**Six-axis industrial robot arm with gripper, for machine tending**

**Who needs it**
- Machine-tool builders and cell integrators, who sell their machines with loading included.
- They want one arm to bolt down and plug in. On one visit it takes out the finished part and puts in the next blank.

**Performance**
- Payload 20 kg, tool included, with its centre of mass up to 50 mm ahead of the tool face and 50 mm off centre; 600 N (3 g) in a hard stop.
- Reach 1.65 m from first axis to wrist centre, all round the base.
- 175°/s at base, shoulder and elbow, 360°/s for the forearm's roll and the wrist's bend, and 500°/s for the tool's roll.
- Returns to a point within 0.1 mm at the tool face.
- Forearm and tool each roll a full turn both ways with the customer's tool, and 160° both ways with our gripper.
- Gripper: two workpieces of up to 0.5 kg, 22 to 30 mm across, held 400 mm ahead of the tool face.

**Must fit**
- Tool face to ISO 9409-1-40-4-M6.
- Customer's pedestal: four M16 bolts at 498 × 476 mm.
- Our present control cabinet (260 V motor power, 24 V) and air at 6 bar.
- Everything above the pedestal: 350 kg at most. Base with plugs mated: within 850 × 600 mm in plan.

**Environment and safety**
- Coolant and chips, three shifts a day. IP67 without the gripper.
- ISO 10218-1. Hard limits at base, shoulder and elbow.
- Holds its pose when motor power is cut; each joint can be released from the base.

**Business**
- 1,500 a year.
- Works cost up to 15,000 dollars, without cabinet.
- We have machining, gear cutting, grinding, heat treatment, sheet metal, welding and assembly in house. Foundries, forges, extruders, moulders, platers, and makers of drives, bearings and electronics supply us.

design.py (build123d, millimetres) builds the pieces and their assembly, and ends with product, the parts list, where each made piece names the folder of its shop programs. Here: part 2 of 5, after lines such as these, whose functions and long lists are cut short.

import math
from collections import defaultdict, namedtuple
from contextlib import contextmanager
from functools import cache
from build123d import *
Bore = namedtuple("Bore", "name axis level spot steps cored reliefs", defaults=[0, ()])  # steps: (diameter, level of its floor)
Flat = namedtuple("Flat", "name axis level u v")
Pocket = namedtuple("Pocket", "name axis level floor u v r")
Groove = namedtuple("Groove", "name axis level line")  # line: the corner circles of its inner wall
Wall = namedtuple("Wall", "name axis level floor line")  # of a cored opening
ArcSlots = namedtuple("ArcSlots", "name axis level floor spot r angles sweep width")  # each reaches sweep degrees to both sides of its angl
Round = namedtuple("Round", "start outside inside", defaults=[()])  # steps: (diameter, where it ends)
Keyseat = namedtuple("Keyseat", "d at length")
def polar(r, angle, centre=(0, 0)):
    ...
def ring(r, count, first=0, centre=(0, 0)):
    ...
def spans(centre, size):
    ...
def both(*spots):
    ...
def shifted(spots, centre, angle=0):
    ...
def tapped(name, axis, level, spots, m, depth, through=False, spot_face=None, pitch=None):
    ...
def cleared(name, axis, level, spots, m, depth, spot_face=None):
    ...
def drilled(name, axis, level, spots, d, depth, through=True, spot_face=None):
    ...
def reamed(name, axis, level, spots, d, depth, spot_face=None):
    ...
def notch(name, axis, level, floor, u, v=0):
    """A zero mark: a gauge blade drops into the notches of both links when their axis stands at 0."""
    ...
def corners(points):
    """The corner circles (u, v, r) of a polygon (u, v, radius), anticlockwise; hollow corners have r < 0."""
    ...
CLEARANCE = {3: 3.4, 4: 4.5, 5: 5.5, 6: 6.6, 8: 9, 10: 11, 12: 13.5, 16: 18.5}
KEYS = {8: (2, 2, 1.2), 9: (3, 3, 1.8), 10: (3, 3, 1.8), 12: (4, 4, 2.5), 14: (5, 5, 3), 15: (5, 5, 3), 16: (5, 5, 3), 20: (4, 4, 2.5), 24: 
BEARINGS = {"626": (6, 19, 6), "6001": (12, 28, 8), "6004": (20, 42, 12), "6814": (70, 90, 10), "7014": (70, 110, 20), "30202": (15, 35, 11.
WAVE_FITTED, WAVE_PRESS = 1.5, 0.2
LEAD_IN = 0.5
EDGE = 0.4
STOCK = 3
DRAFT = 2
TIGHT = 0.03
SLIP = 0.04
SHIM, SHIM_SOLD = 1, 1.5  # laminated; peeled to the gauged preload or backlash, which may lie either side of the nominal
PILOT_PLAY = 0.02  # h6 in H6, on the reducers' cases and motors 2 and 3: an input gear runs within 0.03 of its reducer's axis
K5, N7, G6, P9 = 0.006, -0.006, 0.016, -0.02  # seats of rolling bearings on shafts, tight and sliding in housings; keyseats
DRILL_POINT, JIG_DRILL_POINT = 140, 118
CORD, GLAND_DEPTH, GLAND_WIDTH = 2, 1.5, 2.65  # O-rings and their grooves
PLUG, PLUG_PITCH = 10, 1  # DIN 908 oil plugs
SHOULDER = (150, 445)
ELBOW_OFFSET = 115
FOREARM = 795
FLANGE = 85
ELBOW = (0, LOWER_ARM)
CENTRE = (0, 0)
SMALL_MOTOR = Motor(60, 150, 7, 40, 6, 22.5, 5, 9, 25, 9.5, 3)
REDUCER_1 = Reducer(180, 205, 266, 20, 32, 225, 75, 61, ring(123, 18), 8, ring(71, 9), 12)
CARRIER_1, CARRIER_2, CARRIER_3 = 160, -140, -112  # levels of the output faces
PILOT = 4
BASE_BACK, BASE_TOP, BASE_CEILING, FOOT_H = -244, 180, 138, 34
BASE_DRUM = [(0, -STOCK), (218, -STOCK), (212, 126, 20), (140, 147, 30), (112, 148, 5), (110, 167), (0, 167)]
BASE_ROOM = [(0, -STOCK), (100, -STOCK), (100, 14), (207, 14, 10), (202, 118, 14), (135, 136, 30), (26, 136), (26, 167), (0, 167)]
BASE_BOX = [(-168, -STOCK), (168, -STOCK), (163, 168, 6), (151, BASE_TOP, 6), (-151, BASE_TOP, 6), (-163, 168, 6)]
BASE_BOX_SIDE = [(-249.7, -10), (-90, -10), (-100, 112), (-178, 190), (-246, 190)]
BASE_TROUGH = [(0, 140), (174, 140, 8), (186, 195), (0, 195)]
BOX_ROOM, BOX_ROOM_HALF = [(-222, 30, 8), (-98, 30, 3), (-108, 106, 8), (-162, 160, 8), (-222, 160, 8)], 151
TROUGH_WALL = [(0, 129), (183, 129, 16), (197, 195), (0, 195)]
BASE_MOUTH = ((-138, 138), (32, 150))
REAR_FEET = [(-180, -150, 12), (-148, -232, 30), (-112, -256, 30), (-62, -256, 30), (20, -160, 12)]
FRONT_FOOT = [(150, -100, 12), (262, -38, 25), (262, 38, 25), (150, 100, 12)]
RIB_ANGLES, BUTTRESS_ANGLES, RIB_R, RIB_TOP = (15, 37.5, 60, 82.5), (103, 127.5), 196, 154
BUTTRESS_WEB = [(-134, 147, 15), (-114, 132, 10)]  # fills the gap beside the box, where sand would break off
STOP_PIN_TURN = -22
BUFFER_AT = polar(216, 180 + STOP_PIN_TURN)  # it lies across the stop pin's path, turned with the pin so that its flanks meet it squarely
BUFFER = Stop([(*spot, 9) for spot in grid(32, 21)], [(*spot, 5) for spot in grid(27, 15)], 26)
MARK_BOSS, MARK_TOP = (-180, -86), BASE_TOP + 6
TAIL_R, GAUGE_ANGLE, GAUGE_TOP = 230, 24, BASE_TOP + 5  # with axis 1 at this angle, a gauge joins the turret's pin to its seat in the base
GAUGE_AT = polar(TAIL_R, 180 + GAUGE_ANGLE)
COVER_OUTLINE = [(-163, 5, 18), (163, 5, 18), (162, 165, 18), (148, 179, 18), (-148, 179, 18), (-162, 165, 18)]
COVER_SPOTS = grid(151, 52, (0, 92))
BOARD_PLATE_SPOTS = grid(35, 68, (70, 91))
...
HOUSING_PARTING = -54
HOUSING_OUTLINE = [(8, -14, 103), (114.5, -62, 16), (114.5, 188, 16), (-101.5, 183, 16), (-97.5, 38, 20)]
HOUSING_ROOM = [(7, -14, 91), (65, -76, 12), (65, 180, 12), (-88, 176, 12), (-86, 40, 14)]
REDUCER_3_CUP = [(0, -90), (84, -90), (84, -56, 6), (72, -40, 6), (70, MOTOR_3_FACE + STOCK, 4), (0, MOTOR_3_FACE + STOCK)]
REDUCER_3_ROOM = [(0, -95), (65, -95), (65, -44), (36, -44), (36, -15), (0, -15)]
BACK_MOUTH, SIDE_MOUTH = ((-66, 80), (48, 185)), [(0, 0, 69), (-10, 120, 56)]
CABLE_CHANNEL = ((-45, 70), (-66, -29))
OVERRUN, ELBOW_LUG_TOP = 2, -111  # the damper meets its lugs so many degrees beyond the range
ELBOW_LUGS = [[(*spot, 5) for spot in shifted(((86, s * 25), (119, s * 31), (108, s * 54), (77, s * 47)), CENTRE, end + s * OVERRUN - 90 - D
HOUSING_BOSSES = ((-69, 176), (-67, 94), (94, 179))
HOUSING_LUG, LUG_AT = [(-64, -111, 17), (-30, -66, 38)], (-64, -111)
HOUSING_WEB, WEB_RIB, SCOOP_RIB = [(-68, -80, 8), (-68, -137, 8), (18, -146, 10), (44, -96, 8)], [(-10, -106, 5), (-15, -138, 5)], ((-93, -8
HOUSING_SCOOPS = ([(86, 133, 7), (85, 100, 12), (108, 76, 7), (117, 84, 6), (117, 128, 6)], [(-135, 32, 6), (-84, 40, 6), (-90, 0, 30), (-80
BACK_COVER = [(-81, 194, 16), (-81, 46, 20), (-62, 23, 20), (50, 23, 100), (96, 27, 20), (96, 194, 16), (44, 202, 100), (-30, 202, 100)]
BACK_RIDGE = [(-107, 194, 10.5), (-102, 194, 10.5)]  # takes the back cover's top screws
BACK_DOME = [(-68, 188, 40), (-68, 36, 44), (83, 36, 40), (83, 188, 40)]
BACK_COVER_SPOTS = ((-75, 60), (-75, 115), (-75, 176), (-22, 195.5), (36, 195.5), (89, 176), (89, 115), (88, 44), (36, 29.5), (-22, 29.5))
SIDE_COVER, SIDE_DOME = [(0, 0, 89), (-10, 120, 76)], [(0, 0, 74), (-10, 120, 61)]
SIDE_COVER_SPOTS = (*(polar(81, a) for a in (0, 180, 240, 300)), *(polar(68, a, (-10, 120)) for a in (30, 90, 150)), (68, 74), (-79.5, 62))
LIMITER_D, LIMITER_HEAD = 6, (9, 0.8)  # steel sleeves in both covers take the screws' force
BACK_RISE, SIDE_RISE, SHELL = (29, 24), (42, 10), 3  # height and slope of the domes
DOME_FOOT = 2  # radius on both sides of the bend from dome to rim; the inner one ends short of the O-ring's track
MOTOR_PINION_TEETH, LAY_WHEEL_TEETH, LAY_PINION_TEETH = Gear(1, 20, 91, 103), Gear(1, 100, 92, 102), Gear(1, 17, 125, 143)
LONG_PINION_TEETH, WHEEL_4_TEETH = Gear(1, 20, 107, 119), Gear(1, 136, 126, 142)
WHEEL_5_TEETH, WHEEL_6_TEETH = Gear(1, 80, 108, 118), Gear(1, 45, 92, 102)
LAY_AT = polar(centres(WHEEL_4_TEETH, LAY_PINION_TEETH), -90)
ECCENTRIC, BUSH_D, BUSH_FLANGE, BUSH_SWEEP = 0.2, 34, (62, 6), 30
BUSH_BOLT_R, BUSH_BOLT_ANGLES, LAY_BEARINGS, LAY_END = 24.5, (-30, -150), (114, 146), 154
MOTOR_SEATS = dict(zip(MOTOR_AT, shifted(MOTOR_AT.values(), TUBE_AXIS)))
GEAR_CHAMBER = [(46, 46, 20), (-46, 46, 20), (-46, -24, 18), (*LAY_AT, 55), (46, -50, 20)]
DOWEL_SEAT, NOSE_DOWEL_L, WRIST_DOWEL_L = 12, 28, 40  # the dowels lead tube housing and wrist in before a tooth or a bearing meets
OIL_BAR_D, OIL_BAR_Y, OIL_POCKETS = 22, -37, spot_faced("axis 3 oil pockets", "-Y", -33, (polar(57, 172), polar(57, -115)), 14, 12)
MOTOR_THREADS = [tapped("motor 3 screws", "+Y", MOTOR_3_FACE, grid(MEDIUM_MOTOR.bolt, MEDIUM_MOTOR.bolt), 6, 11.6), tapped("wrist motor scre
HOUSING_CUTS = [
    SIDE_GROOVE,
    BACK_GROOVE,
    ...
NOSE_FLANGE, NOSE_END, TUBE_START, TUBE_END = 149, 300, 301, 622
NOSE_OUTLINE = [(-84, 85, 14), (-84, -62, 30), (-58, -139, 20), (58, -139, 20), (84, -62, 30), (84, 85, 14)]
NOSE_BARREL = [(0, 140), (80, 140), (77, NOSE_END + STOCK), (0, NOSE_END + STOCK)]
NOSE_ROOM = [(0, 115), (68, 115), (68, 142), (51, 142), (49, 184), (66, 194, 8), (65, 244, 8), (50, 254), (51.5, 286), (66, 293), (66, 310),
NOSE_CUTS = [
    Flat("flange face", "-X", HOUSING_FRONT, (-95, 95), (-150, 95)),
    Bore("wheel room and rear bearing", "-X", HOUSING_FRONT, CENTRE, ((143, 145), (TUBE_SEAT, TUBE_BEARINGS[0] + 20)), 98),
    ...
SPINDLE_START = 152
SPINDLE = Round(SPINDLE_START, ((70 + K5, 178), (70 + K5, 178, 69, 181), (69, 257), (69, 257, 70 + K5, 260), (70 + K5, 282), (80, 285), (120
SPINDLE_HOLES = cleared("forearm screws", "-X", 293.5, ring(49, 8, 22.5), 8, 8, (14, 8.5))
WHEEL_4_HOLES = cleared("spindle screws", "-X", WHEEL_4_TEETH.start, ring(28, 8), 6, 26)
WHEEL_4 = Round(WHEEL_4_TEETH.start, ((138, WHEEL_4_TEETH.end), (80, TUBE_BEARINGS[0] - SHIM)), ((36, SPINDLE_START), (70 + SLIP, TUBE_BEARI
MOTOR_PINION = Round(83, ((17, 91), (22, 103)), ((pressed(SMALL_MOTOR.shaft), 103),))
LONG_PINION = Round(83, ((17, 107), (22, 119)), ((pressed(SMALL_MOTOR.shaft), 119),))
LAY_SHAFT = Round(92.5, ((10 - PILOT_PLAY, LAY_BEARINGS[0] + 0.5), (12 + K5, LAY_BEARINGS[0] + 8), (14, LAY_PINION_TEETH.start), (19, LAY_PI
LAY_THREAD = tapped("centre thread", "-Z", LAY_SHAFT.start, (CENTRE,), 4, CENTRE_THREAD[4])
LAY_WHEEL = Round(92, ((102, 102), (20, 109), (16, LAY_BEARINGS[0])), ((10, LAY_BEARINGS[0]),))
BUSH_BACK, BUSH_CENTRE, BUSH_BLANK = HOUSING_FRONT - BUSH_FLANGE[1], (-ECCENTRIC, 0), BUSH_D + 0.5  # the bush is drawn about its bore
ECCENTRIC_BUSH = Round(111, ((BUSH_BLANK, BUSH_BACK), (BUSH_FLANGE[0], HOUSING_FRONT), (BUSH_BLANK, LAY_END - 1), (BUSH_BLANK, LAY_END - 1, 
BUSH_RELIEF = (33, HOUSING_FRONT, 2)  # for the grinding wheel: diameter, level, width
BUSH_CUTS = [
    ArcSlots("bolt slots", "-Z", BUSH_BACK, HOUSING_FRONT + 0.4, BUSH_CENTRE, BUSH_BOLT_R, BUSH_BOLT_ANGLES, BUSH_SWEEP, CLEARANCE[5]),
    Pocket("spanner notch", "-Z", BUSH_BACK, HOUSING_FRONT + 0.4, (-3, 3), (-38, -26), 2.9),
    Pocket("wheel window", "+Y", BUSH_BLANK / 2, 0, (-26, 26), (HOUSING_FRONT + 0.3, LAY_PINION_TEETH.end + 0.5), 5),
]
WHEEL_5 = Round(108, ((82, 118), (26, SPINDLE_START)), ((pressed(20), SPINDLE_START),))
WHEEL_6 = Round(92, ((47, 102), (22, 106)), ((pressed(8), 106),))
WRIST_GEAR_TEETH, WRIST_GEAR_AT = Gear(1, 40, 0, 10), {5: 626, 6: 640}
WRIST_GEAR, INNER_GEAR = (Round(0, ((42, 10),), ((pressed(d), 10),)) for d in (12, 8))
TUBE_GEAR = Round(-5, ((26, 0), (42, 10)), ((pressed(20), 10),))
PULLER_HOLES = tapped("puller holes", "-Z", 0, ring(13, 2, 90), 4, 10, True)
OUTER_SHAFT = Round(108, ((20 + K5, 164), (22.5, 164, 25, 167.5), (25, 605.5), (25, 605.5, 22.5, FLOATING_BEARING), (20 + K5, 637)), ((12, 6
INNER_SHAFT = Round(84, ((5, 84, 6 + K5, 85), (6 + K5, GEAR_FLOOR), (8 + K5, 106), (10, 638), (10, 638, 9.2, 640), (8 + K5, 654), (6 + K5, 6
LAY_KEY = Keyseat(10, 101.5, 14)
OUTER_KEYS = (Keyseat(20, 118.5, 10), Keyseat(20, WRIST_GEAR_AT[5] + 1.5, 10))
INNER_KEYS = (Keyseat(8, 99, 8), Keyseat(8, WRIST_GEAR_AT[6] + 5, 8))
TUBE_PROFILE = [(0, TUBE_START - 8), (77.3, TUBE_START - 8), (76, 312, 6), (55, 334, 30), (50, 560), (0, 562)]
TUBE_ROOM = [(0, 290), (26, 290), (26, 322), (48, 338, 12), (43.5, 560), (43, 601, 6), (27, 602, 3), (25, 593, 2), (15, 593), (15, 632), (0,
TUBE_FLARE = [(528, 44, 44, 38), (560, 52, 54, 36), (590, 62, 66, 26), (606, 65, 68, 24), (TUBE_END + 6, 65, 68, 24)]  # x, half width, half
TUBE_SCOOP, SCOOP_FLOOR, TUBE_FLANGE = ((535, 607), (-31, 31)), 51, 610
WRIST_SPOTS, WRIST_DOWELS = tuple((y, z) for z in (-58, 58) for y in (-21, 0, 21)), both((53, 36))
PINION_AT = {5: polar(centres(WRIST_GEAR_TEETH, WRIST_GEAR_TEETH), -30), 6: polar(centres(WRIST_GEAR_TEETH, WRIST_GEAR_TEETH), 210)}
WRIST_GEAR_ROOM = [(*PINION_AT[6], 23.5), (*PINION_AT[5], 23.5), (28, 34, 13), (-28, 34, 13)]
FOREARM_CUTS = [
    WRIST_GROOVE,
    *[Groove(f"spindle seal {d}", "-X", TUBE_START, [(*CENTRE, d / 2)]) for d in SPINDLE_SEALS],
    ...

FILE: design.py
# ---------------------------------------------------------------- wrist; levels count from the wrist centre
WRIST_BACK, WRIST_FLOOR, WRIST_HALF, WRIST_COVER_FACE, CAP_FACE = TUBE_END - FOREARM, -141, 64, 60, -76
WRIST_OUTLINE = [(0, 0, 62), (-215, 41, 30), (-215, -41, 30)]
WRIST_RIDGE = [(-135, 0, 7), (-10, 0, 27)]
WRIST_HOLLOWS = (((-40, 40), (16, 37)), ((-9, 9), (-39, -16)))
DRUM_ROOM = [(0, -53), (50, -53, 3), (50, -29, 2), (46, -25), (46, 70), (0, 70)]
NECK_SLOT, NECK_SWEEP, DRUM_SEAL = 15, 137, 17
SLOT_BEVEL = 3  # breaks both rims of the slot, which the flange's cone passes
FLANGE_SCOOP, FLANGE_SCOOP_HALF = [(-10, 70), (-48, 47, 20), (-72, 47, 12), (-94, 70)], 33
CARTRIDGE_D, CARTRIDGE_FRONT, CARTRIDGE_BACK, CARTRIDGE_CUPS = 40, -64, -122, (-110, -80)
LOCK_THREADS = tapped("lock rings", "-X", WRIST_FLOOR, tuple(PINION_AT.values()), 42, 21, False, None, 1.5)
CORE_STOCK = 2
# The cross shaft is clamped between a needle thrust bearing behind its wheel and a tapered roller bearing
THRUST_BEARING, THRUST_SEAT, CROSS_CUP = (50, 70, 4), -57, -60
WRIST_COVER_SPOTS = ring(56, 8, 22.5)
WRIST_PLUG = tapped("draining plug", "+Y", WRIST_HALF - 2, ((-115, 26),), PLUG, 23, True, (18, 4), PLUG_PITCH)
WRIST_FILLER = tapped("filling plug", "+Z", 66, ((-150, -42),), PLUG, 10, False, (16, 4), PLUG_PITCH)
WRIST_OIL_WAYS = drilled("oil ways", "-X", -68, both((32, 26.5)), 11, 33)  # from the spur gears' room to each hypoid wheel's
HYPOID_PLUGS = tapped("hypoid room plugs", "+Z", 59.5, ((0, -35), (0, 35)), PLUG, 11, True, (16, 3), PLUG_PITCH)  # vent and level when up, drain when axis 4 turns them down
INNER_SPRING_SEAT = WRIST_FLOOR + BEARINGS["626"][2] + WAVE_FITTED  # both bearings are pressed on the inner shaft first, and slide into their seats
WRIST_SADDLE = tapped("hose saddle", "+Y", WRIST_HALF - 1, ((-135, 6),), 4, 8, False, (19, 3))
COVER_PILOT = 104
WRIST_CUTS = [
    Flat("tube face", "-X", WRIST_BACK, (-75, 75), (-80, 80)),
    Wall("gear room", "-X", WRIST_BACK, WRIST_FLOOR, WRIST_GEAR_ROOM),
    *[Bore(f"cartridge {n}", "-X", WRIST_FLOOR, at, ((CARTRIDGE_D, CARTRIDGE_FRONT), (20, -34))) for n, at in PINION_AT.items()],
    LOCK_THREADS,
    Bore("inner shaft bearing", "-X", WRIST_FLOOR, CENTRE, ((19 + G6, INNER_SPRING_SEAT),)),
    WRIST_OIL_WAYS,
    tapped("tube screws", "-X", WRIST_BACK, WRIST_SPOTS, 8, 20),
    reamed("dowels", "-X", WRIST_BACK, WRIST_DOWELS, 6.02, WRIST_DOWEL_L - DOWEL_SEAT + 1),
    Bore("cover and seal seats", "+Y", WRIST_HALF + 1, CENTRE, ((126, WRIST_COVER_FACE), (COVER_PILOT, DRUM_SEAL + 8), (103, DRUM_SEAL), (101, -DRUM_SEAL), (100, -DRUM_SEAL - 8), (97, -30)), 92, (101,)),
    Bore("thrust bearing", "+Y", -53, CENTRE, ((THRUST_BEARING[1] + 0.2, THRUST_SEAT),)),
    tapped("cover screws", "+Y", WRIST_COVER_FACE, WRIST_COVER_SPOTS, 4, 10),
    WRIST_PLUG,
    WRIST_FILLER,
    HYPOID_PLUGS,
    drilled("oil way", "+Z", WRIST_FILLER.level - 10, WRIST_FILLER.spots, 8, 22, False),
    notch("axis 5 and 6 mark", "+Z", 62, 58, 0, (10, 26)),
    WRIST_SADDLE,
    Flat("cap face", "-Y", CAP_FACE, (-45, 45), (-45, 45)),
    Bore("cap and cross shaft bearing", "-Y", CAP_FACE, CENTRE, ((40, CAP_FACE + 5), (37 - TIGHT, CROSS_CUP), (31, THRUST_SEAT + 1))),
]
WRIST_CAP = Round(CAP_FACE - 4, ((66, CAP_FACE), (40 + 3 * TIGHT, CAP_FACE + 4)), ((0, CAP_FACE - 2), (32, CAP_FACE + 4)))
TAPER_W = BEARINGS["32904"][2]
TILT_FACE, TILT_CUPS, FLANGE_CUPS = 38, (-34, 41), (-22.5, 19)  # the backs of the cups
WRIST_COVER = Round(TILT_CUPS[1], ((20 + K5, TILT_CUPS[1] + TAPER_W + SHIM), (COVER_PILOT - SLIP, WRIST_COVER_FACE), (124, 67)))
WRIST_COVER_GROOVE = (COVER_PILOT - 2 * GLAND_DEPTH, 56)
WRIST_COVER_HOLES = cleared("cover screws", "+Y", 64, WRIST_COVER_SPOTS, 4, 4, (8, 3))
DRUM_D, TILT_HUB, TILT_PILOT = 85, 64, 42
# No anvil reaches behind the cross shaft's cup, so the tilt housing slides on to it; the preload holds the cup on its shoulder
TILT_HOUSING = Round(-43, ((TILT_HUB, -27), (DRUM_D - 3, -27, DRUM_D, -24.5), (DRUM_D, 24.5), (DRUM_D, 24.5, DRUM_D - 3, 27), (TILT_HUB, TILT_FACE)), ((39, -43, 37 + G6, -42), (37 + G6, TILT_CUPS[0]), (34, TILT_FACE - 5), (TILT_PILOT, TILT_FACE)))
TILT_SPOTS = tuple(polar(26.5, a + b) for a in (0, 180) for b in (-23, 0, 23))
HYPOID_HOLES = cleared("wheel screws", "+Z", 46, TILT_SPOTS, 5, 7, (9.2, 8))
TILT_CUTS = [
    Pocket("bevel gear room", "+Z", TILT_FACE, -31.5, (-19.5, 16.5), (-34, 34), 8.5),
    tapped("wheel screws", "+Z", TILT_FACE, TILT_SPOTS, 5, 10),
    notch("axis 5 mark", "-Y", -DRUM_D / 2, 2.5 - DRUM_D / 2, 0, (2, 14)),
]
FLANGE_SEATS = [
    Bore("flange seal and bearing", "+X", DRUM_D / 2, CENTRE, ((38, FLANGE_CUPS[1] + TAPER_W), (37 + N7, FLANGE_CUPS[1]), (31, 14))),
    Bore("bevel wheel bearing", "-X", -DRUM_D / 2, CENTRE, ((37 + N7, FLANGE_CUPS[0] + SHIM), (31, -17))),
]
CROSS_KEY, CROSS_END = Keyseat(20, -52.5, 12), CROSS_CUP - TAPER_W + 1
END_WASHER_T, END_WASHER_SEAT = 2, FLANGE_CUPS[0] - TAPER_W
NECK_D = 25
# ISO 9409-1-40-4-M6: pilot 50 h8, centring bore 25 H7, four M6 and a 6 H7 dowel on a circle of 40
TOOL_FLANGE = Round(END_WASHER_SEAT + 1, ((12 - SLIP, -21.5), (15 + K5, SHIM), (20 + K5, FLANGE_CUPS[1] + TAPER_W), (NECK_D, 64), (NECK_D, 64, 63, 76), (63, 81), (50 - SLIP, FLANGE)), ((0, FLANGE - 6), (25.01, FLANGE)))
FLANGE_KEY = Keyseat(15, -10.5, 20)
TOOL_SPOTS, TOOL_DOWEL = ring(20, 4, 45), ((0, 20),)
TOOL_FLANGE_CUTS = [
    tapped("tool screws", "+Z", FLANGE, TOOL_SPOTS, 6, 19, True),
    reamed("tool dowel", "+Z", FLANGE, TOOL_DOWEL, 6, 7),
    notch("axis 6 mark", "+Z", 81, 72, (27.5, 38)),  # read against the wrist's mark, with the tool pointing up
    tapped("end screw", "-Z", TOOL_FLANGE.start, (CENTRE,), 6, 11),
]
CARTRIDGE = Round(CARTRIDGE_BACK, ((CARTRIDGE_D - SLIP, CARTRIDGE_FRONT - SHIM),), ((35 + N7, CARTRIDGE_CUPS[0]), (29, CARTRIDGE_CUPS[1]), (35 + N7, CARTRIDGE_FRONT - SHIM)))
BEARING_NUT, NUT_SEAT = (15, 24, 8.6), CARTRIDGE_CUPS[0] - BEARINGS["30202"][2]  # it preloads a pinion's bearings
LOCK_RING, LOCK_RING_KEY = Round(CARTRIDGE_BACK - 10, ((LOCK_THREADS.d, CARTRIDGE_BACK),), ((27.4, CARTRIDGE_BACK),)), 27
BEVEL_MODULE, BEVEL_TEETH, BEVEL_FACE, BEVEL_THINNING = 2, (15, 30), 11, 0.01  # a shim behind each gear sets the mesh

# ---------------------------------------------------------------- gripper; levels count from each piece's own end toward the flange
CROSSPLATE, LEG_PITCH, TOOL_PILOT = (160, 60, 12), 100, 2
LEG_L, LEG_T, LEG_SHANK, LEG_FOOT, LEG_FOOT_T = 224, 24, 30, 58, 15
LEG_SPOTS = both((23, 0))
GRIPPER_BODY, GRIPPER_RAIL, JAW_H, JAW_STROKE = (54, 34, 68), (78, 22, 9), 9, 7
AIR_PORTS, FITTING_RISE, FITTING_REACH = ((-6, 24), (6, 42)), 10, 16  # M5, opening and closing
FINGER_IN, FINGER_W, FINGER_HEAD, FINGER_HEAD_H, FINGER_L, FINGER_T = 17, 13, 28, 29, 160, 18
FINGER_SPOTS = ((39.5, -4.5), (39.5, 4.5))
TOOL_HOLES = cleared("flange screws", "+Z", CROSSPLATE[2], TOOL_SPOTS, 6, CROSSPLATE[2])
LEG_HOLES = cleared("inner leg screws", "-Z", 5.5, both((LEG_PITCH / 2 + LEG_SPOTS[0][0], 0)), 6, 6.5, (11, 6))
OUTER_LEG_HOLES = cleared("outer leg screws", "-Z", 0, both((LEG_PITCH / 2 + LEG_SPOTS[1][0], 0)), 6, CROSSPLATE[2])
CROSSPLATE_CUTS = [Bore("flange pilot", "-Z", 0, CENTRE, ((50, TOOL_PILOT),)), LEG_HOLES, OUTER_LEG_HOLES, TOOL_HOLES._replace(axis="-Z", level=0), reamed("dowel", "-Z", TOOL_PILOT, TOOL_DOWEL, 6.02, 6)]
GRIPPER_HOLES = cleared("gripper screws", "+Z", LEG_L, LEG_SPOTS, 5, LEG_FOOT_T)
LEG_CUTS = [tapped("crossplate screws", "-Z", 0, LEG_SPOTS, 6, LEG_FOOT_T, True), GRIPPER_HOLES]
FINGER_CUTS = [cleared("jaw screws", "-Z", 0, FINGER_SPOTS, 4, FINGER_HEAD_H)]
LEG_HALF = [(LEG_FOOT / 2, 0, 1), (LEG_FOOT / 2, LEG_FOOT_T, 1), (LEG_SHANK / 2, LEG_FOOT_T, 3.5), (LEG_SHANK / 2, LEG_L - LEG_FOOT_T, 3.5), (LEG_FOOT / 2, LEG_L - LEG_FOOT_T, 1), (LEG_FOOT / 2, LEG_L, 1)]
LEG_OUTLINE = LEG_HALF + [(-u, v, r) for u, v, r in LEG_HALF[::-1]]
FINGER_OUTLINE = [(FINGER_IN, 0, 1), (FINGER_IN + FINGER_HEAD, 0, 1), (FINGER_IN + FINGER_HEAD, FINGER_HEAD_H, 1), (FINGER_IN + FINGER_W, FINGER_HEAD_H, 4.5), (FINGER_IN + FINGER_W, FINGER_L, 1), (FINGER_IN, FINGER_L, 1)]


# ================================================================ sketches and features
def point(axis, level, u=0, v=0):
    return Vector({"X": (level, u, v), "Y": (u, level, v), "Z": (u, v, level)}[axis[-1]])


def sign(axis):
    return -1 if axis[0] == "-" else 1


def seat(axis, level=0, spot=CENTRE, turn=0):
    """The place on a face whose z looks along the axis."""
    return Plane(point(axis, level, *spot), point(axis, 0, 1, 0), point(axis, sign(axis))).location * Rot(0, 0, turn)


def oblong(u, v, r=0):
    return corners([(u[0], v[0], r), (u[1], v[0], r), (u[1], v[1], r), (u[0], v[1], r)])


def centred(size, r=0, at=CENTRE):
    return oblong(*spans(at, size), r)


def wraps(circles, inset=0):
    """Where a taut band round the circles meets, passes and leaves each: (centre, radius, three points)."""
    circles = [(u, v, r - inset) for u, v, r in circles]
    if len(circles) == 1:
        return [((u, v), r, [polar(r, start + 90 * k, (u, v)) for k in range(3)]) for u, v, r in circles for start in (0, 180)]
    normals = [math.degrees(math.atan2(b[1] - a[1], b[0] - a[0]) - math.acos((a[2] - b[2]) / math.dist(a[:2], b[:2]))) for a, b in zip(circles, circles[1:] + circles[:1])]
    arcs = []
    for (u, v, r), start, end in zip(circles, normals[-1:] + normals, normals):
        sweep = (end - start) % 360 if r > 0 else -((start - end) % 360)
        arcs.append(((u, v), r, [polar(r, start + sweep * k / 2, (u, v)) for k in range(3)]))
    return arcs


def outline(circles, axis, level, inset=0):
    """The sketch inside that band."""
    if len(circles) == 1:
        return Face(Wire.make_circle(circles[0][2] - inset, Plane(seat(axis, level, circles[0][:2], 37))))
    arcs, edges = wraps(circles, inset), []
    for (_, r, spots), (_, _, following) in zip(arcs, arcs[1:] + arcs[:1]):
        if r:
            edges.append(Edge.make_three_point_arc(*(point(axis, level, *s) for s in spots)))
        edges.append(Edge.make_line(point(axis, level, *spots[2]), point(axis, level, *following[0])))
    return Face(Wire(edges))


def prism(circles, axis, start, end, inset=0):
    with BuildPart() as part:
        extrude(outline(circles, axis, start, inset), abs(end - start), dir=point(axis, end - start).normalized())
    return part.part


def rod(d, axis, start, end, spot=CENTRE):
    return prism([(*spot, d / 2)], axis, start, end)


def pillow(circles, axis, widest, *ends, edge=0, draft=DRAFT, inset=0):
    """A cast or moulded body: the outline at its widest level, drafted toward one or two ends, whose edges are rounded."""
    with BuildPart() as part:
        loft([outline(circles, axis, level, inset + abs(level - widest) * math.tan(math.radians(draft))) for level in sorted((widest, *ends))], ruled=True)
        if edge:
            fillet([e for e in part.edges() if any(abs((e @ 0.5).dot(point(axis, 1)) - end) < 1e-4 for end in ends)], edge)
    return part.part


def spun(profile, axis="Z", spot=CENTRE, level=0):
    """A profile (radius, level, corner radius) revolved about the axis through the spot."""
    with BuildPart() as part:
        revolve(seat(axis, level, spot, 37) * outline(corners(profile), "Y", 0), Axis(point(axis, 0, *spot), point(axis, 1)))
    return part.part


def contour(start, steps, inside=False):
    """The (radius, level) line of turned steps, with a chamfer on each edge that stands out. A step of four numbers is a cone."""
    line, level = [], start
    for step in steps:
        line += [(step[0] / 2, level), (step[-2] / 2, step[-1])]
        level = step[-1]
    line = [p for p, q in zip(line, [None] + line) if p != q]
    metal = 1000 if inside else 0
    chamfered = []
    for a, b, c in zip([(metal, start)] + line, line, line[1:] + [(metal, level)]):
        into, out = Vector(b) - Vector(a), Vector(c) - Vector(b)
        if b[0] and into.normalized().cross(out.normalized()).Z * (-1 if inside else 1) > 0.99:
            chamfered += [tuple(Vector(b) - into.normalized() * EDGE)[:2], tuple(Vector(b) + out.normalized() * EDGE)[:2]]
        else:
            chamfered.append(b)
    return chamfered


def section(shape):
    """The half section of a turned piece, as a sketch."""
    inside = contour(shape.start, shape.inside or ((0, shape.outside[-1][-1]),), True)
    return outline(corners(contour(shape.start, shape.outside) + inside[::-1]), "Y", 0)


def pilot_drill(holes):
    """Diameter and full depth of the drill that goes first."""
    if holes.kind == "tap":
        return round(holes.d - holes.pitch + 0.01, 1), holes.depth + (0 if holes.through else 2.5 * holes.pitch)
    if holes.kind == "ream":
        return round(holes.d - 0.2, 1), holes.depth + 1
    return holes.d, holes.depth


def hole_profile(holes):
    d, depth = pilot_drill(holes)
    wide, up = holes.spot_face or (holes.d, 0.5)
    profile = [(0, up), (wide / 2, up)] + ([(wide / 2, 0), (holes.d / 2, 0)] if holes.spot_face else [])
    if holes.kind == "spot face":
        return profile[:3] + [(0, 0)]
    profile.append((holes.d / 2, -holes.depth))
    if holes.through:
        return profile + [(0, -holes.depth)]
    if d < holes.d:
        profile += [(d / 2, -holes.depth), (d / 2, -depth)]
    return profile + [(0, -depth - (d <= 25) * d / 2 / math.tan(math.radians((holes.point or DRILL_POINT) / 2)))]


def is_seat(step, d):
    """Small inner steps of a bore are only clearance, and stay as drilled."""
    return step == 0 or d > 27


def has_lead_in(bore, step, depth):
    d = bore.steps[step][0]
    return step == 0 or is_seat(step, d) and depth >= 7 and d not in bore.reliefs


def bore_profile(bore):
    """A stepped bore with a lead-in at its mouth and at each seat."""
    profile, top = [(0, STOCK), (bore.steps[0][0] / 2 + LEAD_IN, STOCK)], 0
    for step, (d, level) in enumerate(bore.steps):
        floor = -abs(level - bore.level)
        profile += [(d / 2 + LEAD_IN, top), (d / 2, top - LEAD_IN)] if has_lead_in(bore, step, top - floor) else [(d / 2, top)]
        profile.append((d / 2, top := floor))
    return list(dict.fromkeys(profile)) + [(0, top)]


def slot_arcs(slots, angle, inset=0):
    """The four arcs round one of the ArcSlots, anticlockwise and in the form of wraps()."""
    half, first, last = slots.width / 2 - inset, angle - slots.sweep, angle + slots.sweep
    sides = [(slots.spot, way * slots.r + half, [polar(slots.r + way * half, a, slots.spot) for a in (first, angle, last)[::way]]) for way in (1, -1)]
    ends = [(centre, half, [polar(half, start + 90 * k, centre) for k in range(3)]) for centre, start in ((polar(slots.r, last, slots.spot), last), (polar(slots.r, first, slots.spot), first + 180))]
    return [sides[0], ends[0], sides[1], ends[1]]


def arc_slot(slots, angle):
    rim = Wire([Edge.make_three_point_arc(*(point(slots.axis, slots.level, *s) for s in spots)) for *_, spots in slot_arcs(slots, angle)])
    with BuildPart() as slot:
        extrude(Face(rim), abs(slots.floor - slots.level), dir=point(slots.axis, -sign(slots.axis)))
    return slot.part


def cutters(feature):
    """What a machined feature takes away."""
    if isinstance(feature, Flat):
        return [prism(oblong(feature.u, feature.v), feature.axis, feature.level, feature.level + sign(feature.axis) * 4 * STOCK)]
    if isinstance(feature, Pocket):
        return [prism(oblong(feature.u, feature.v, feature.r), feature.axis, feature.level + sign(feature.axis), feature.floor)]
    if isinstance(feature, Wall):
        return [prism(feature.line, feature.axis, feature.level + sign(feature.axis), feature.floor)]
    if isinstance(feature, Groove):
        ends = feature.level + sign(feature.axis), feature.level - sign(feature.axis) * GLAND_DEPTH
        return [prism(feature.line, feature.axis, *ends, -GLAND_WIDTH) - prism(feature.line, feature.axis, *ends)]
    if isinstance(feature, ArcSlots):
        return [arc_slot(feature, angle) for angle in feature.angles]
    if isinstance(feature, Bore):
        return [spun(bore_profile(feature), feature.axis, feature.spot, feature.level)]
    return [spun(hole_profile(feature), feature.axis, spot, feature.level) for spot in feature.spots]


def machine(*features, turn=0):
    """Cuts faces, bores, pockets, grooves and holes in the piece that is being built, turned about its z."""
    for feature in features:
        add([Rot(0, 0, turn) * cutter for cutter in cutters(feature)], mode=Mode.SUBTRACT)


def along_z(holes):
    """The same holes, for a round piece that is drawn along its own z."""
    return holes._replace(axis=holes.axis[0] + "Z")


def half_tooth(module, teeth, r, backlash):
    """Half the angle that a 20 degree involute tooth spans at radius r."""
    pressure = math.radians(20)
    base = module * teeth / 2 * math.cos(pressure)
    at = math.acos(min(base / r, 1))
    return math.degrees((math.pi / 2 - backlash / module) / teeth + math.tan(pressure) - pressure - math.tan(at) + at)


def backlash(gear):
    """What a tooth is thinned by. Only the gears in the wrist run on fixed centres."""
    return (0.04 if gear == WRIST_GEAR_TEETH else 0.02) * gear.module


def tooth_gaps(gear):
    """The sketch of all that the hob takes from a blank."""
    m, pitch_r = gear.module, gear.module * gear.teeth / 2
    root, tip = pitch_r - 1.25 * m, pitch_r + 1.1 * m
    low = max(pitch_r * math.cos(math.radians(20)), pitch_r - 0.95 * m)
    flank = [(r, half_tooth(m, gear.teeth, r, backlash(gear))) for r in (low, (low + tip) / 2, tip)]
    foot, step, edges = flank[0][1] + math.degrees(0.2 * m / root), 360 / gear.teeth, []
    for k in range(gear.teeth):
        up = [point("Z", gear.start, *polar(r, k * step - a)) for r, a in [(root, foot)] + flank]
        down = [point("Z", gear.start, *polar(r, k * step + a)) for r, a in flank[::-1] + [(root, foot), (root, step - foot)]]
        edges += [Edge.make_line(*up[:2]), Edge.make_three_point_arc(*up[1:]), Edge.make_line(up[3], down[0])]
        edges += [Edge.make_three_point_arc(*down[:3]), Edge.make_line(*down[2:4]), Edge.make_line(*down[3:])]
    return Face(Wire.make_circle(tip + m, Plane.XY.offset(gear.start)), [Wire(edges)])


def keyway_top(d):
    _, height, depth = KEYS[d]
    return d / 2 + height - depth + 0.2


def keyway(d, start, end):
    return prism(oblong((0, keyway_top(d)), (-KEYS[d][0] / 2, KEYS[d][0] / 2)), "Z", start, end)

def key_body(key, fit=0):
    """A round-ended key, or its seat, where it lies in its shaft, on the +x side."""
    width, height, depth = KEYS[key.d]
    ends = [(0, key.at + s * (key.length - width) / 2, (width + fit) / 2) for s in (-1, 1)]
    return prism(ends, "X", key.d / 2 - depth, key.d / 2 - depth + height)


def hexagon(across, start, end):
    return prism(corners(ring(across / math.sqrt(3), 6)), "Z", start, end)


def turned(shape, *features, keys=()):
    with BuildPart() as part:
        revolve(section(shape), Axis.Z)
        machine(*features)
        for key in keys:
            add(key_body(key, P9), mode=Mode.SUBTRACT)
    return part.part


def spur_gear(shape, gear, *features, keyed=True):
    with BuildPart() as part:
        revolve(section(shape), Axis.Z)
        machine(*features)
        if keyed:
            add(keyway(round(shape.inside[0][0]), shape.start, shape.inside[-1][1]), mode=Mode.SUBTRACT)
        extrude(tooth_gaps(gear), gear.end - gear.start, dir=(0, 0, 1), mode=Mode.SUBTRACT)
    return part.part


def plate(circles, thickness, *holes):
    """A flat piece with groups of holes (diameter, spots)."""
    with BuildPart() as part:
        extrude(outline(circles, "Z", 0), thickness, dir=(0, 0, 1))
        for d, spots in holes:
            with Locations(*spots):
                Hole(d / 2)
    return part.part


# ================================================================ castings
def stop_lug(stop, root=0):
    return pillow(corners(stop.lug), "Z", -root, stop.height, edge=2, draft=5, inset=-root * math.tan(math.radians(5)))


@cache
def base_skin():
    with BuildPart() as box:
        extrude(outline(corners(BASE_BOX), "X", -260), 180, dir=(1, 0, 0))
        add(prism(corners(BASE_BOX_SIDE), "Y", -200, 200), mode=Mode.INTERSECT)
        add(spun(BASE_TROUGH), mode=Mode.SUBTRACT)
    with BuildPart() as buttress:
        loft([outline([(120, 0, 15), (222, 0, 13)], "Z", 20), outline([(125, 0, 10), (RIB_R + 2, 0, 11)], "Z", RIB_TOP)], ruled=True)
        fillet(buttress.edges().group_by(Axis.Z)[-1], 3)
    rib = pillow([(125, 0, 13), (RIB_R, 0, 14)], "Z", 108, RIB_TOP, edge=3, draft=4)
    with BuildPart() as skin:
        add(spun(BASE_DRUM))
        add([Rot(0, 0, s * a) * rib for a in RIB_ANGLES for s in (-1, 1)])
        fillet(skin.edges(Select.NEW), 2.4)
        add(pillow(corners(REAR_FEET + [(x, -y, r) for x, y, r in REAR_FEET[::-1]]), "Z", -STOCK, FOOT_H, edge=5))
        add(pillow(corners(FRONT_FOOT), "Z", -STOCK, FOOT_H, edge=5))
        add(box.part)
        add([Rot(0, 0, s * a) * buttress.part for a in BUTTRESS_ANGLES for s in (-1, 1)])
        add([pillow([(x, s * y, r) for x, y, r in BUTTRESS_WEB], "Z", 128, RIB_TOP - 5, edge=2, draft=6) for s in (-1, 1)])
        add(pillow([(*MARK_BOSS, 19)], "Z", 125, MARK_TOP, edge=3, draft=4))
        add(pillow([(*GAUGE_AT, 12), (*MARK_BOSS, 13)], "Z", 135, GAUGE_TOP, edge=2))
        add(seat("+Z", BASE_TOP, BUFFER_AT, STOP_PIN_TURN) * stop_lug(BUFFER, 3))
    return skin.part


@cache
def base_room():
    with BuildPart() as room:
        add(pillow(corners(BOX_ROOM), "Y", 0, -BOX_ROOM_HALF, BOX_ROOM_HALF, edge=2.5, draft=0))
        add(spun(TROUGH_WALL), mode=Mode.SUBTRACT)
        add(spun(BASE_ROOM))
        add(prism(oblong(*BASE_MOUTH, 14), "X", -255, -198))
    return room.part


@cache
def make_base():
    with BuildPart() as base:
        add(base_skin())
        add(base_room(), mode=Mode.SUBTRACT)
        machine(*BASE_CUTS, FOOT_SEATS)
    return base.part


def cover_scallops(start, wall):
    """The flutes in the rear cover's sides that lead to its screws."""
    return [pillow([(y, z, 9 + wall), (y * 1.2, z, 12 + wall)], "X", start, COVER_BACK - 10, draft=-1.5) for y, z in COVER_SPOTS]


@cache
def rear_cover_skin():
    with BuildPart() as skin:
        add(pillow(corners(COVER_OUTLINE), "X", COVER_PARTING, COVER_BACK - 2, edge=9, draft=1.5))
        add(cover_scallops(BASE_BACK - COVER_EAR - 1, 0), mode=Mode.SUBTRACT)
    return skin.part


@cache
def rear_cover_room():
    with BuildPart() as room:
        add(pillow(corners(COVER_OUTLINE), "X", COVER_PARTING, COVER_BACK + 8, edge=3, draft=1.5, inset=COVER_WALL))
        add(cover_scallops(BASE_BACK + 2 * STOCK, COVER_WALL), mode=Mode.SUBTRACT)
    return room.part


@cache
def make_rear_cover():
    with BuildPart() as cover:
        add(rear_cover_skin())
        add(rear_cover_room(), mode=Mode.SUBTRACT)
        machine(*REAR_COVER_CUTS)
    return cover.part


@cache
def turret_skin():
    with BuildPart() as eye:
        add(pillow(corners(EYE_RIB), "Y", 0, -10, 10, edge=5, draft=4))
        add(pillow(EYE, "Y", 0, -11, 11, draft=-12), mode=Mode.SUBTRACT)
    with BuildPart() as skin:
        add(pillow(TURRET_COLUMN, "Y", 0, TURRET_SIDE, MOTOR_2_FACE + STOCK, edge=7, draft=1.5))
        add(pillow(corners(SIDE_PANEL), "Y", TURRET_SIDE - 1, TURRET_SIDE + 3, draft=40), mode=Mode.SUBTRACT)
        add(spun(TURRET_BARREL, "Y", SHOULDER))
        fillet(skin.edges(Select.NEW), 3)
        add(spun(TURRET_NECK))
        fillet(skin.edges(Select.NEW), 6)
        add(pillow(corners(MOTOR_PAD), "Y", 0, -66, 66, edge=6, draft=1.5))
        add(pillow(oblong(*PAD_BRIDGE, 10), "Y", 0, -64, 40, edge=5, draft=1.5))
        add(pillow(corners(TAIL_LUG), "Y", 0, -15, 15, edge=5))
        add(pillow(corners(PIN_LUG), "Y", 0, PIN_LUG_SIDE, 14, edge=6, draft=1.5))
        add(pillow(corners(TURRET_STEP), "Y", 0, -34, 34, edge=8))
        add(eye.part)
        add([pillow(corners(lug), "Y", -60, STOP_LUG_TOP, edge=3) for lug in STOP_LUGS])
        add([pillow([(*spot, 15)], "Y", -85, TURRET_CLAMP[2] - 2, edge=2, draft=4) for spot in shifted(BRACKET_SPOTS, *TURRET_CLAMP[:2])])
        fillet(skin.edges(Select.NEW), 3)
        add(pillow(LUG_GUSSET, "Y", TURRET_SIDE + 4, GUSSET_TOP, edge=2, draft=5))
        add(pillow(oblong(*NECK_LUG, 6), "Y", 0, -12, 12, edge=3))
        add([pillow([(*spot, 9)], "Y", 0, end, edge=3, draft=1.2) for spot, end in TIE_BOSSES])
        add(pillow(oblong(*SYNC_WINDOW, 5), "Y", -135, -110), mode=Mode.SUBTRACT)
    return skin.part


@cache
def turret_room():
    with BuildPart() as room:
        add(spun(TURRET_GEAR_ROOM))
        add(spun(PINION_1_ROOM, "Z", MOTOR_1_AT))
        add(pillow(corners(CABLE_ROOM), "Y", 55, TURRET_SIDE + 14, edge=3, draft=0.5))
        add(spun(TURRET_OIL_ROOM, "Y", SHOULDER))
    return room.part


@cache
def make_turret():
    with BuildPart() as turret:
        add(turret_skin())
        add(turret_room(), mode=Mode.SUBTRACT)
        machine(*TURRET_CUTS)
        machine(*STOP_SOCKET_CUTS, turn=STOP_PIN_TURN)
    return turret.part


@cache
def lower_arm_skin():
    with BuildPart() as skin:
        add(Pos(0, ARM_PARTING, 0) * Rot(-ARM_SLANT, 0, 0) * pillow(ARM_OUTLINE, "Y", 0, -70, 8, edge=4, draft=3))
        add(prism(corners(ARM_RIM), "X", -120, 120), mode=Mode.INTERSECT)
        fillet(skin.edges(Select.NEW), 5)
        loft([outline(corners([(-foot, low), (foot, low), (top, high, 30), (-top, high, 30)]), "Z", z) for z, foot, top, low, high in ARM_CROWN], ruled=True)
        for (hub, r, edge, floor), (tongue, root, top) in zip(ARM_RECESSES, ARM_TONGUES):
            beyond = hub[1] + math.copysign(150, hub[1] - edge)
            recess = pillow([(*hub, r)], "Y", floor, floor - 70, draft=-5) & pillow(oblong((-150, 150), (edge, beyond), 5), "Y", floor, floor - 70, draft=-5)
            add(recess, mode=Mode.SUBTRACT)
            add(pillow(tongue, "Y", root, top, edge=5, draft=5))
        add([pillow([(*spot, 18)], "Y", -168, ARM_BOSS_TOP, edge=4, draft=8) for spot in ARM_BOSSES])
        add(pillow([(*UPPER_BOSS, 14)], "Y", -172, UPPER_BOSS_TOP, edge=3, draft=8))
        add([pillow([(*spot, 15)], "Y", -174, BOX_SEAT - 2, edge=2, draft=5) for spot in shifted(BOX_SPOTS, BOX_AT)])
        add([pillow([(*spot, 14)], "Y", level + 22, level - 2, edge=2, draft=6) for at, turn, level in ARM_CLAMPS for spot in shifted(BRACKET_SPOTS, at, turn)])
        add(pillow([(*CENTRE, 88)], "Y", -147, CARRIER_2 + PILOT + STOCK, draft=8))
        add(pillow([(*ELBOW, 65)], "Y", -117, CARRIER_3 + PILOT + STOCK, draft=8))
        for at, turn, level in DAMPERS:
            add(seat("+Y", level, at, turn) * pillow(corners(DAMPER.cap), "Z", -6, 0, draft=8, inset=-1))
            add(seat("+Y", level, at, turn) * stop_lug(DAMPER, 3))
    return skin.part


@cache
def lower_arm_room():
    with BuildPart() as room:
        loft([outline(corners([(-wide, back, 5), (wide, back, 5), (wide, side, 5), (top, front, 20), (-top, front, 20), (-wide, side, 5)]), "Z", z) for z, wide, top, back, side, front in ARM_ROOM], ruled=True)
        for window, floor in zip(ARM_WINDOWS, (SHOULDER_FLOOR, -160, -129.5)):
            add(prism(window, "Y", floor, -218))
    return room.part


@cache
def make_lower_arm():
    with BuildPart() as arm:
        add(lower_arm_skin())
        add(lower_arm_room(), mode=Mode.SUBTRACT)
        machine(TIE_HOLES, *LOWER_ARM_CUTS)
    return arm.part


@cache
def elbow_housing_skin():
    with BuildPart() as skin:
        add(pillow(HOUSING_OUTLINE, "Y", HOUSING_PARTING, HOUSING_SIDE, HOUSING_FAR + STOCK, edge=7, draft=1.2))
        add([pillow(corners(scoop), "Y", HOUSING_SIDE - 1, HOUSING_SIDE + 11, edge=3, draft=8) for scoop in HOUSING_SCOOPS], mode=Mode.SUBTRACT)
        add([pillow([(*spot, 13)], "Y", HOUSING_SIDE + 2, HOUSING_SIDE - 6, edge=2, draft=12) for spot in HOUSING_BOSSES])
        add(pillow(HOUSING_LUG, "Y", HOUSING_PARTING, HOUSING_SIDE - 2.5, HOUSING_PARTING + 12, edge=4, draft=1.2))
        fillet(skin.edges(Select.NEW), 3)
        add(pillow([(*CENTRE, 87)], "Y", HOUSING_SIDE + 14, HOUSING_SIDE - 3, draft=6))
        add(pillow(BACK_RIDGE, "Y", HOUSING_PARTING, HOUSING_SIDE + 9, HOUSING_FAR - 7, edge=3, draft=1.2))
        add(pillow(corners(HOUSING_WEB), "Y", HOUSING_PARTING, HOUSING_PARTING - 6, HOUSING_PARTING + 6, edge=2))
        add(pillow(WEB_RIB, "Y", HOUSING_PARTING, HOUSING_PARTING - 18, edge=2, draft=4))
        add(pillow(oblong(*SCOOP_RIB, 4), "Y", HOUSING_SIDE + 14, HOUSING_SIDE + 1, edge=2))
        add([pillow(corners(lug), "Y", HOUSING_SIDE + 3, ELBOW_LUG_TOP, edge=2) for lug in ELBOW_LUGS])
    return skin.part


@cache
def elbow_housing_room():
    with BuildPart() as room:
        add(pillow(HOUSING_ROOM, "Y", 0, HOUSING_SIDE + 11, HOUSING_FAR - 13, edge=5, draft=0))
        add(prism(oblong(*CABLE_CHANNEL, 8), "X", 40, HOUSING_FRONT - 12))
        add(spun(REDUCER_3_CUP, "Y"), mode=Mode.SUBTRACT)
        add(prism(corners(HOUSING_SCOOPS[1]), "Y", HOUSING_SIDE, HOUSING_SIDE + 18, -6), mode=Mode.SUBTRACT)
        add([pillow(centred((SMALL_MOTOR.side,) * 2, 14, at), "X", MOTOR_WALL + 2, MOTOR_WALL - STOCK) for at in MOTOR_SEATS.values()], mode=Mode.SUBTRACT)
        add([rod(OIL_BAR_D, "X", HOUSING_BACK, x, (OIL_BAR_Y, z)) for x, z in OIL_POCKETS.spots], mode=Mode.SUBTRACT)
        add(spun(REDUCER_3_ROOM, "Y"))
        add(prism(oblong(*BACK_MOUTH, 8), "X", HOUSING_BACK - 10, -80))
        add(prism(SIDE_MOUTH, "Y", 70, HOUSING_FAR + 10))
        add(Pos(0, 0, ELBOW_OFFSET) * prism(GEAR_CHAMBER, "X", GEAR_FLOOR, HOUSING_FRONT + 10))
    return room.part


@cache
def make_elbow_housing():
    with BuildPart() as housing:
        add(elbow_housing_skin())
        add(elbow_housing_room(), mode=Mode.SUBTRACT)
        machine(*HOUSING_CUTS, *MOTOR_THREADS)
    return housing.part


@cache
def tube_housing_skin():
    with BuildPart() as skin:
        add(pillow(corners(NOSE_OUTLINE), "X", HOUSING_FRONT - STOCK, NOSE_FLANGE, edge=2))
        add(spun(NOSE_BARREL, "X"))
        add(pillow([(*LAY_AT, 24)], "X", 140, 165, edge=5, draft=5))
        fillet(skin.edges(Select.NEW), 3)
    return skin.part


@cache
def make_tube_housing():
    with BuildPart() as nose:
        add(tube_housing_skin())
        add(spun(NOSE_ROOM, "X"), mode=Mode.SUBTRACT)
        machine(*NOSE_CUTS)
    return nose.part


def drafted_end(end, way):
    """What lies beyond an end face, which keeps stock and slopes both ways from the parting."""
    return corners([(end + way * x, v) for x, v in ((2, -90), (5, 0), (2, 90), (90, 90), (90, -90))])


@cache
def forearm_skin():
    sections = []
    for x, wide, high, r in TUBE_FLARE:
        top = wide - high * math.tan(math.radians(DRAFT))
        sections.append(outline(corners([(wide, 0, 20), (top, high, r), (-top, high, r), (-wide, 0, 20), (-top, -high, r), (top, -high, r)]), "X", x))
    with BuildPart() as skin:
        add(spun(TUBE_PROFILE, "X"))
        loft(sections)
        fillet(skin.edges(Select.NEW), 20)
        add([pillow(oblong(*TUBE_SCOOP, 10), "Z", s * 75, s * SCOOP_FLOOR, edge=3, draft=4, inset=-1) for s in (-1, 1)], mode=Mode.SUBTRACT)
        for end, way in ((TUBE_START, -1), (TUBE_END, 1)):
            add(prism(drafted_end(end, way), "Y", -90, 90), mode=Mode.SUBTRACT)
    return skin.part


@cache
def make_forearm_tube():
    with BuildPart() as tube:
        add(forearm_skin())
        add(spun(TUBE_ROOM, "X"), mode=Mode.SUBTRACT)
        machine(*FOREARM_CUTS)
    return tube.part


@cache
def wrist_skin():
    with BuildPart() as skin:
        add(pillow(WRIST_OUTLINE, "Y", 0, -WRIST_HALF, WRIST_HALF, edge=22, draft=1.5))
        add(prism(drafted_end(WRIST_BACK, -1), "Z", -90, 90), mode=Mode.SUBTRACT)
        add(pillow(WRIST_RIDGE, "Y", 1 - WRIST_HALF, -WRIST_HALF - 5, draft=45))
        add(pillow([(*CENTRE, 36)], "Y", -55, CAP_FACE - STOCK, draft=5))
        add(pillow([(*CENTRE, 60.7)], "Y", 30, WRIST_HALF - 1, draft=1.2))
    return skin.part


@cache
def wrist_room():
    mouth, scoops = NECK_SLOT + SLOT_BEVEL, [corners([(x, s * z, *r) for x, z, *r in FLANGE_SCOOP]) for s in (-1, 1)]
    with BuildPart() as room:
        add(prism(corners([CENTRE, polar(80, -NECK_SWEEP), (-50, -72), (70, -72), (70, 72), (-50, 72), polar(80, NECK_SWEEP)]), "Y", -mouth, mouth))
        for rim in ((-mouth, -NECK_SLOT), (mouth, NECK_SLOT)):
            add(pillow(WRIST_OUTLINE, "Y", *rim, draft=45) - [pillow(scoop, "Y", *rim, draft=-45) for scoop in scoops], mode=Mode.SUBTRACT)
        add(spun(DRUM_ROOM, "Y"))
        add([prism(scoop, "Y", -FLANGE_SCOOP_HALF, FLANGE_SCOOP_HALF) for scoop in scoops])
        add(prism(WRIST_GEAR_ROOM, "X", WRIST_BACK - 10, WRIST_FLOOR, CORE_STOCK))
        add([pillow(oblong(*hollow, 8), "X", WRIST_FLOOR - 1, -62, edge=4, draft=1) for hollow in WRIST_HOLLOWS])
    return room.part


@cache
def make_wrist_housing():
    with BuildPart() as housing:
        add(wrist_skin())
        add(wrist_room(), mode=Mode.SUBTRACT)
        machine(*WRIST_CUTS)
    return housing.part


# ================================================================ turned pieces and gears
# Gears are of quenched and tempered steel, finish-hobbed and then nitrided at 520 C, with their threads plugged; bore or journals are ground last,
# true to the pitch circle. No quench follows the hob, so the flanks stay true without a gear grinder
def make_cable_tube():
    with BuildPart() as sleeve:
        revolve(section(CABLE_TUBE), Axis.Z)
        add(o_ring_groove(REDUCER_1.bore, TUBE_GROOVE[1] + GLAND_WIDTH / 2), mode=Mode.SUBTRACT)
    return sleeve.part


def make_axis_1_wheel():
    return spur_gear(WHEEL_1, WHEEL_1_TEETH, WHEEL_1_HOLES, keyed=False)


def make_axis_1_pinion():
    return spur_gear(PINION_1, PINION_1_TEETH)


def make_stop_pin():
    return turned(STOP_PIN, *STOP_PIN_CUTS)


def make_calibration_pin():
    return turned(TAIL_PIN)


SPINDLE_CUTS = [
    along_z(SPINDLE_HOLES)._replace(kind="spot face"),
    tapped("wheel screws", "-Z", SPINDLE_START, WHEEL_4_HOLES.spots, 6, 12),
    cleared("forearm screws", "+Z", TUBE_START, SPINDLE_HOLES.spots, 8, 8),
]


def make_tube_spindle():
    return turned(SPINDLE, *SPINDLE_CUTS)


def make_axis_4_wheel():
    return spur_gear(WHEEL_4, WHEEL_4_TEETH, along_z(WHEEL_4_HOLES), keyed=False)


def make_lay_shaft():
    with BuildPart() as shaft:
        add(turned(LAY_SHAFT, LAY_THREAD, keys=[LAY_KEY]))
        extrude(tooth_gaps(LAY_PINION_TEETH), LAY_PINION_TEETH.end - LAY_PINION_TEETH.start, dir=(0, 0, 1), mode=Mode.SUBTRACT)
    return shaft.part


def make_lay_wheel():
    return spur_gear(LAY_WHEEL, LAY_WHEEL_TEETH)


@cache
def make_short_pinion():
    return spur_gear(MOTOR_PINION, MOTOR_PINION_TEETH)


def make_long_pinion():
    return spur_gear(LONG_PINION, LONG_PINION_TEETH)


def make_axis_5_wheel():
    return spur_gear(WHEEL_5, WHEEL_5_TEETH)


def make_axis_6_wheel():
    return spur_gear(WHEEL_6, WHEEL_6_TEETH)


def make_outer_shaft_gear():
    return spur_gear(TUBE_GEAR, WRIST_GEAR_TEETH)


def make_inner_shaft_gear():
    return spur_gear(INNER_GEAR, WRIST_GEAR_TEETH)


@cache
def make_wrist_gear():
    return spur_gear(WRIST_GEAR, WRIST_GEAR_TEETH, PULLER_HOLES)

def make_outer_shaft():
    return turned(OUTER_SHAFT, keys=OUTER_KEYS)


def make_inner_shaft():
    return turned(INNER_SHAFT, keys=INNER_KEYS)


def make_eccentric_bush():
    with BuildPart() as bush:
        revolve(section(ECCENTRIC_BUSH), Axis.Z)
        add(Pos(*BUSH_CENTRE) * tube(BUSH_D - PILOT_PLAY, BUSH_D + 2, HOUSING_FRONT, LAY_END), mode=Mode.SUBTRACT)
        add(tube(BUSH_RELIEF[0], BUSH_D + 2, HOUSING_FRONT, HOUSING_FRONT + BUSH_RELIEF[2]), mode=Mode.SUBTRACT)
        machine(*BUSH_CUTS)
    return bush.part


@cache
def make_guide_sleeve():
    return turned(GUIDE_SLEEVE)


@cache
def make_pinion_cartridge():
    return turned(CARTRIDGE)


@cache
def make_lock_ring():
    with BuildPart() as lock:
        revolve(section(LOCK_RING), Axis.Z)
        add(hexagon(LOCK_RING_KEY, LOCK_RING.start, CARTRIDGE_BACK), mode=Mode.SUBTRACT)
    return lock.part


def make_tilt_housing():
    return turned(TILT_HOUSING, *TILT_CUTS, *FLANGE_SEATS)


def make_tool_flange():
    return turned(TOOL_FLANGE, *TOOL_FLANGE_CUTS, keys=[FLANGE_KEY])


def make_wrist_cap():
    return turned(WRIST_CAP)


def make_wrist_cover():
    with BuildPart() as cover:
        add(turned(WRIST_COVER, along_z(WRIST_COVER_HOLES)))
        add(o_ring_groove(WRIST_COVER_GROOVE[0] + 2 * GLAND_DEPTH, WRIST_COVER_GROOVE[1] + GLAND_WIDTH / 2), mode=Mode.SUBTRACT)
    return cover.part


# ================================================================ sheet metal and boards
def make_mounting_plate():
    with BuildPart() as part:
        add(plate(centred(PLATE_SIZE, PLATE_CORNER, PLATE_AT), PLATE_T, (PLATE_OPENING, [CENTRE]), (16, FOOT_HOLES.spots), (CLEARANCE[16], PLATE_SPOTS)))
        chamfer(part.faces().sort_by(Axis.Z)[-1].outer_wire().edges(), PLATE_BEVEL)
        machine(SLEEVE_SEATS)
    return part.part


def make_floor_plate():
    return plate([(*CENTRE, FLOOR_D / 2)], SHEET, (CLEARANCE[5], FLOOR_SPOTS))


def make_turret_cover():
    wide = GROMMET_HOLE / 2 + GROMMET_CONE
    with BuildPart() as cover:
        add(plate(corners(TURRET_COVER), THICK_SHEET, (CLEARANCE[4], TURRET_COVER_SPOTS), (GROMMET_HOLE, TURRET_GROMMETS), (4, LOWER_SQUEEZE_SPOTS + UPPER_SQUEEZE_SPOTS)))
        add([spun([(0, -0.5), (wide + 0.5, -0.5), (wide - GROMMET_CONE, GROMMET_CONE), (0, GROMMET_CONE)], "Z", spot) for spot in TURRET_GROMMETS], mode=Mode.SUBTRACT)
    return cover.part


def make_lower_squeeze_plate():
    return plate(corners(LOWER_SQUEEZE), THICK_SHEET, (CLEARANCE[4], LOWER_SQUEEZE_SPOTS), (SQUEEZE_OPENING, TURRET_GROMMETS))


def make_upper_squeeze_plate():
    return plate(corners(UPPER_SQUEEZE), THICK_SHEET, (CLEARANCE[4], UPPER_SQUEEZE_SPOTS), (SQUEEZE_OPENING, TURRET_GROMMETS))


def make_board_plate():
    return plate(centred(BOARD_PLATE_SIZE, 5), SHEET, (CLEARANCE[4], shifted(BOARD_PLATE_SPOTS, (-BOARD_PLATE_AT[0], -BOARD_PLATE_AT[1]))), (4.2, shifted(MEASURE_BOARD_SPOTS, MEASURE_BOARD_AT)), (CLEARANCE[3], shifted(BATTERY_SPOTS, BATTERY_AT)))


def make_blanking_plate():
    return plate(centred(BLANK_SIZE, 15), THICK_SHEET, (CLEARANCE[4], BLANK_SPOTS))


def make_signal_plate():
    return plate(centred(SIGNAL_SIZE, 8), THICK_SHEET, (CLEARANCE[4], SIGNAL_SPOTS), (SIGNAL_HOLE, [CENTRE]))


def make_button_membrane():
    with BuildPart() as keypad:
        add(pillow(centred(MEMBRANE, 5), "Z", 0, MEMBRANE_T))
        add([pillow([(*spot, BUTTON_D / 2)], "Z", MEMBRANE_T, MEMBRANE_T + BUTTON_H, edge=0.5, draft=5) for spot in BUTTON_SPOTS])
    return keypad.part


def make_button_guard():
    wide, high, t = GUARD_SIZE[0] / 2, GUARD_SIZE[1] / 2, SHEET
    side = [(-high, 0), (high, 0, 2 * t), (high, GUARD_LIP), (high - t, GUARD_LIP), (high - t, t, t), (-high, t)]
    with BuildPart() as guard:
        extrude(outline(corners(side), "X", -wide), 2 * wide, dir=(1, 0, 0))
        with Locations(*GUARD_SPOTS):
            Hole(CLEARANCE[4] / 2)
        with Locations(*BUTTON_SPOTS):
            Hole(BUTTON_HOLE / 2)
    return guard.part


@cache
def make_clamp_bracket():
    t, r, rise = BRACKET_T, BRACKET_R, BRACKET_RISE
    hip, mitre = BRACKET_KNEE + rise / math.tan(math.radians(BRACKET_BEND)), t * math.tan(math.radians(BRACKET_BEND / 2))
    side = [(BRACKET_FOOT, 0), (BRACKET_KNEE, 0, r + t), (hip, rise, r), (BRACKET_END, rise), (BRACKET_END, rise + t), (hip - mitre, rise + t, r + t), (BRACKET_KNEE - mitre, t, r), (BRACKET_FOOT, t)]
    with BuildPart() as bracket:
        extrude(outline(corners(side), "Y", -BRACKET_W / 2), BRACKET_W, dir=(0, 1, 0))
        with Locations(*BRACKET_SPOTS):
            Hole(CLEARANCE[6] / 2)
        with Locations(*CLAMP_SPOTS):
            Hole(CLEARANCE[5] / 2)
    return bracket.part


def make_measurement_board():
    return plate(centred(MEASURE_BOARD), BOARD_T, (3.2, MEASURE_BOARD_SPOTS))


def make_brake_release_board():
    return plate(centred(BRAKE_BOARD, 0, (0, -BRAKE_BOARD_DROP)), BOARD_T, (3.2, BRAKE_BOARD_SPOTS))


# ================================================================ mouldings: the rim lies on z = 0
def dome_room(dome, height, slope):
    """The inside of a dome, on a slab that its foot runs out into."""
    with BuildPart() as room:
        add(prism(dome, "Z", -SHELL, 0, -SHELL))
        add(pillow(dome, "Z", 0, height - SHELL, edge=20 - SHELL, draft=slope, inset=SHELL))
        fillet(room.faces().filter_by(Plane.XY).sort_by(Axis.Z)[1].inner_wires()[0].edges(), DOME_FOOT)
    return room.part


def domed_cover(rim, dome, height, slope, spots):
    with BuildPart() as cover:
        add(pillow(rim, "Z", 0, SHELL, edge=1))
        add(pillow(dome, "Z", 0, height, edge=20, draft=slope))
        fillet(cover.faces().filter_by(Plane.XY).sort_by(Axis.Z)[1].inner_wires()[0].edges(), DOME_FOOT)
        add(dome_room(dome, height, slope), mode=Mode.SUBTRACT)
        add([rod(LIMITER_D, "Z", 0, SHELL, spot) for spot in spots], mode=Mode.SUBTRACT)
    return cover.part


def make_elbow_back_cover():
    return domed_cover(corners([(-y, z, r) for y, z, r in BACK_COVER]), corners([(-y, z, r) for y, z, r in BACK_DOME]), *BACK_RISE, [(-y, z) for y, z in BACK_COVER_SPOTS])


def make_elbow_side_cover():
    return domed_cover([(-x, z, r) for x, z, r in SIDE_COVER], [(-x, z, r) for x, z, r in SIDE_DOME], *SIDE_RISE, [(-x, z) for x, z in SIDE_COVER_SPOTS])
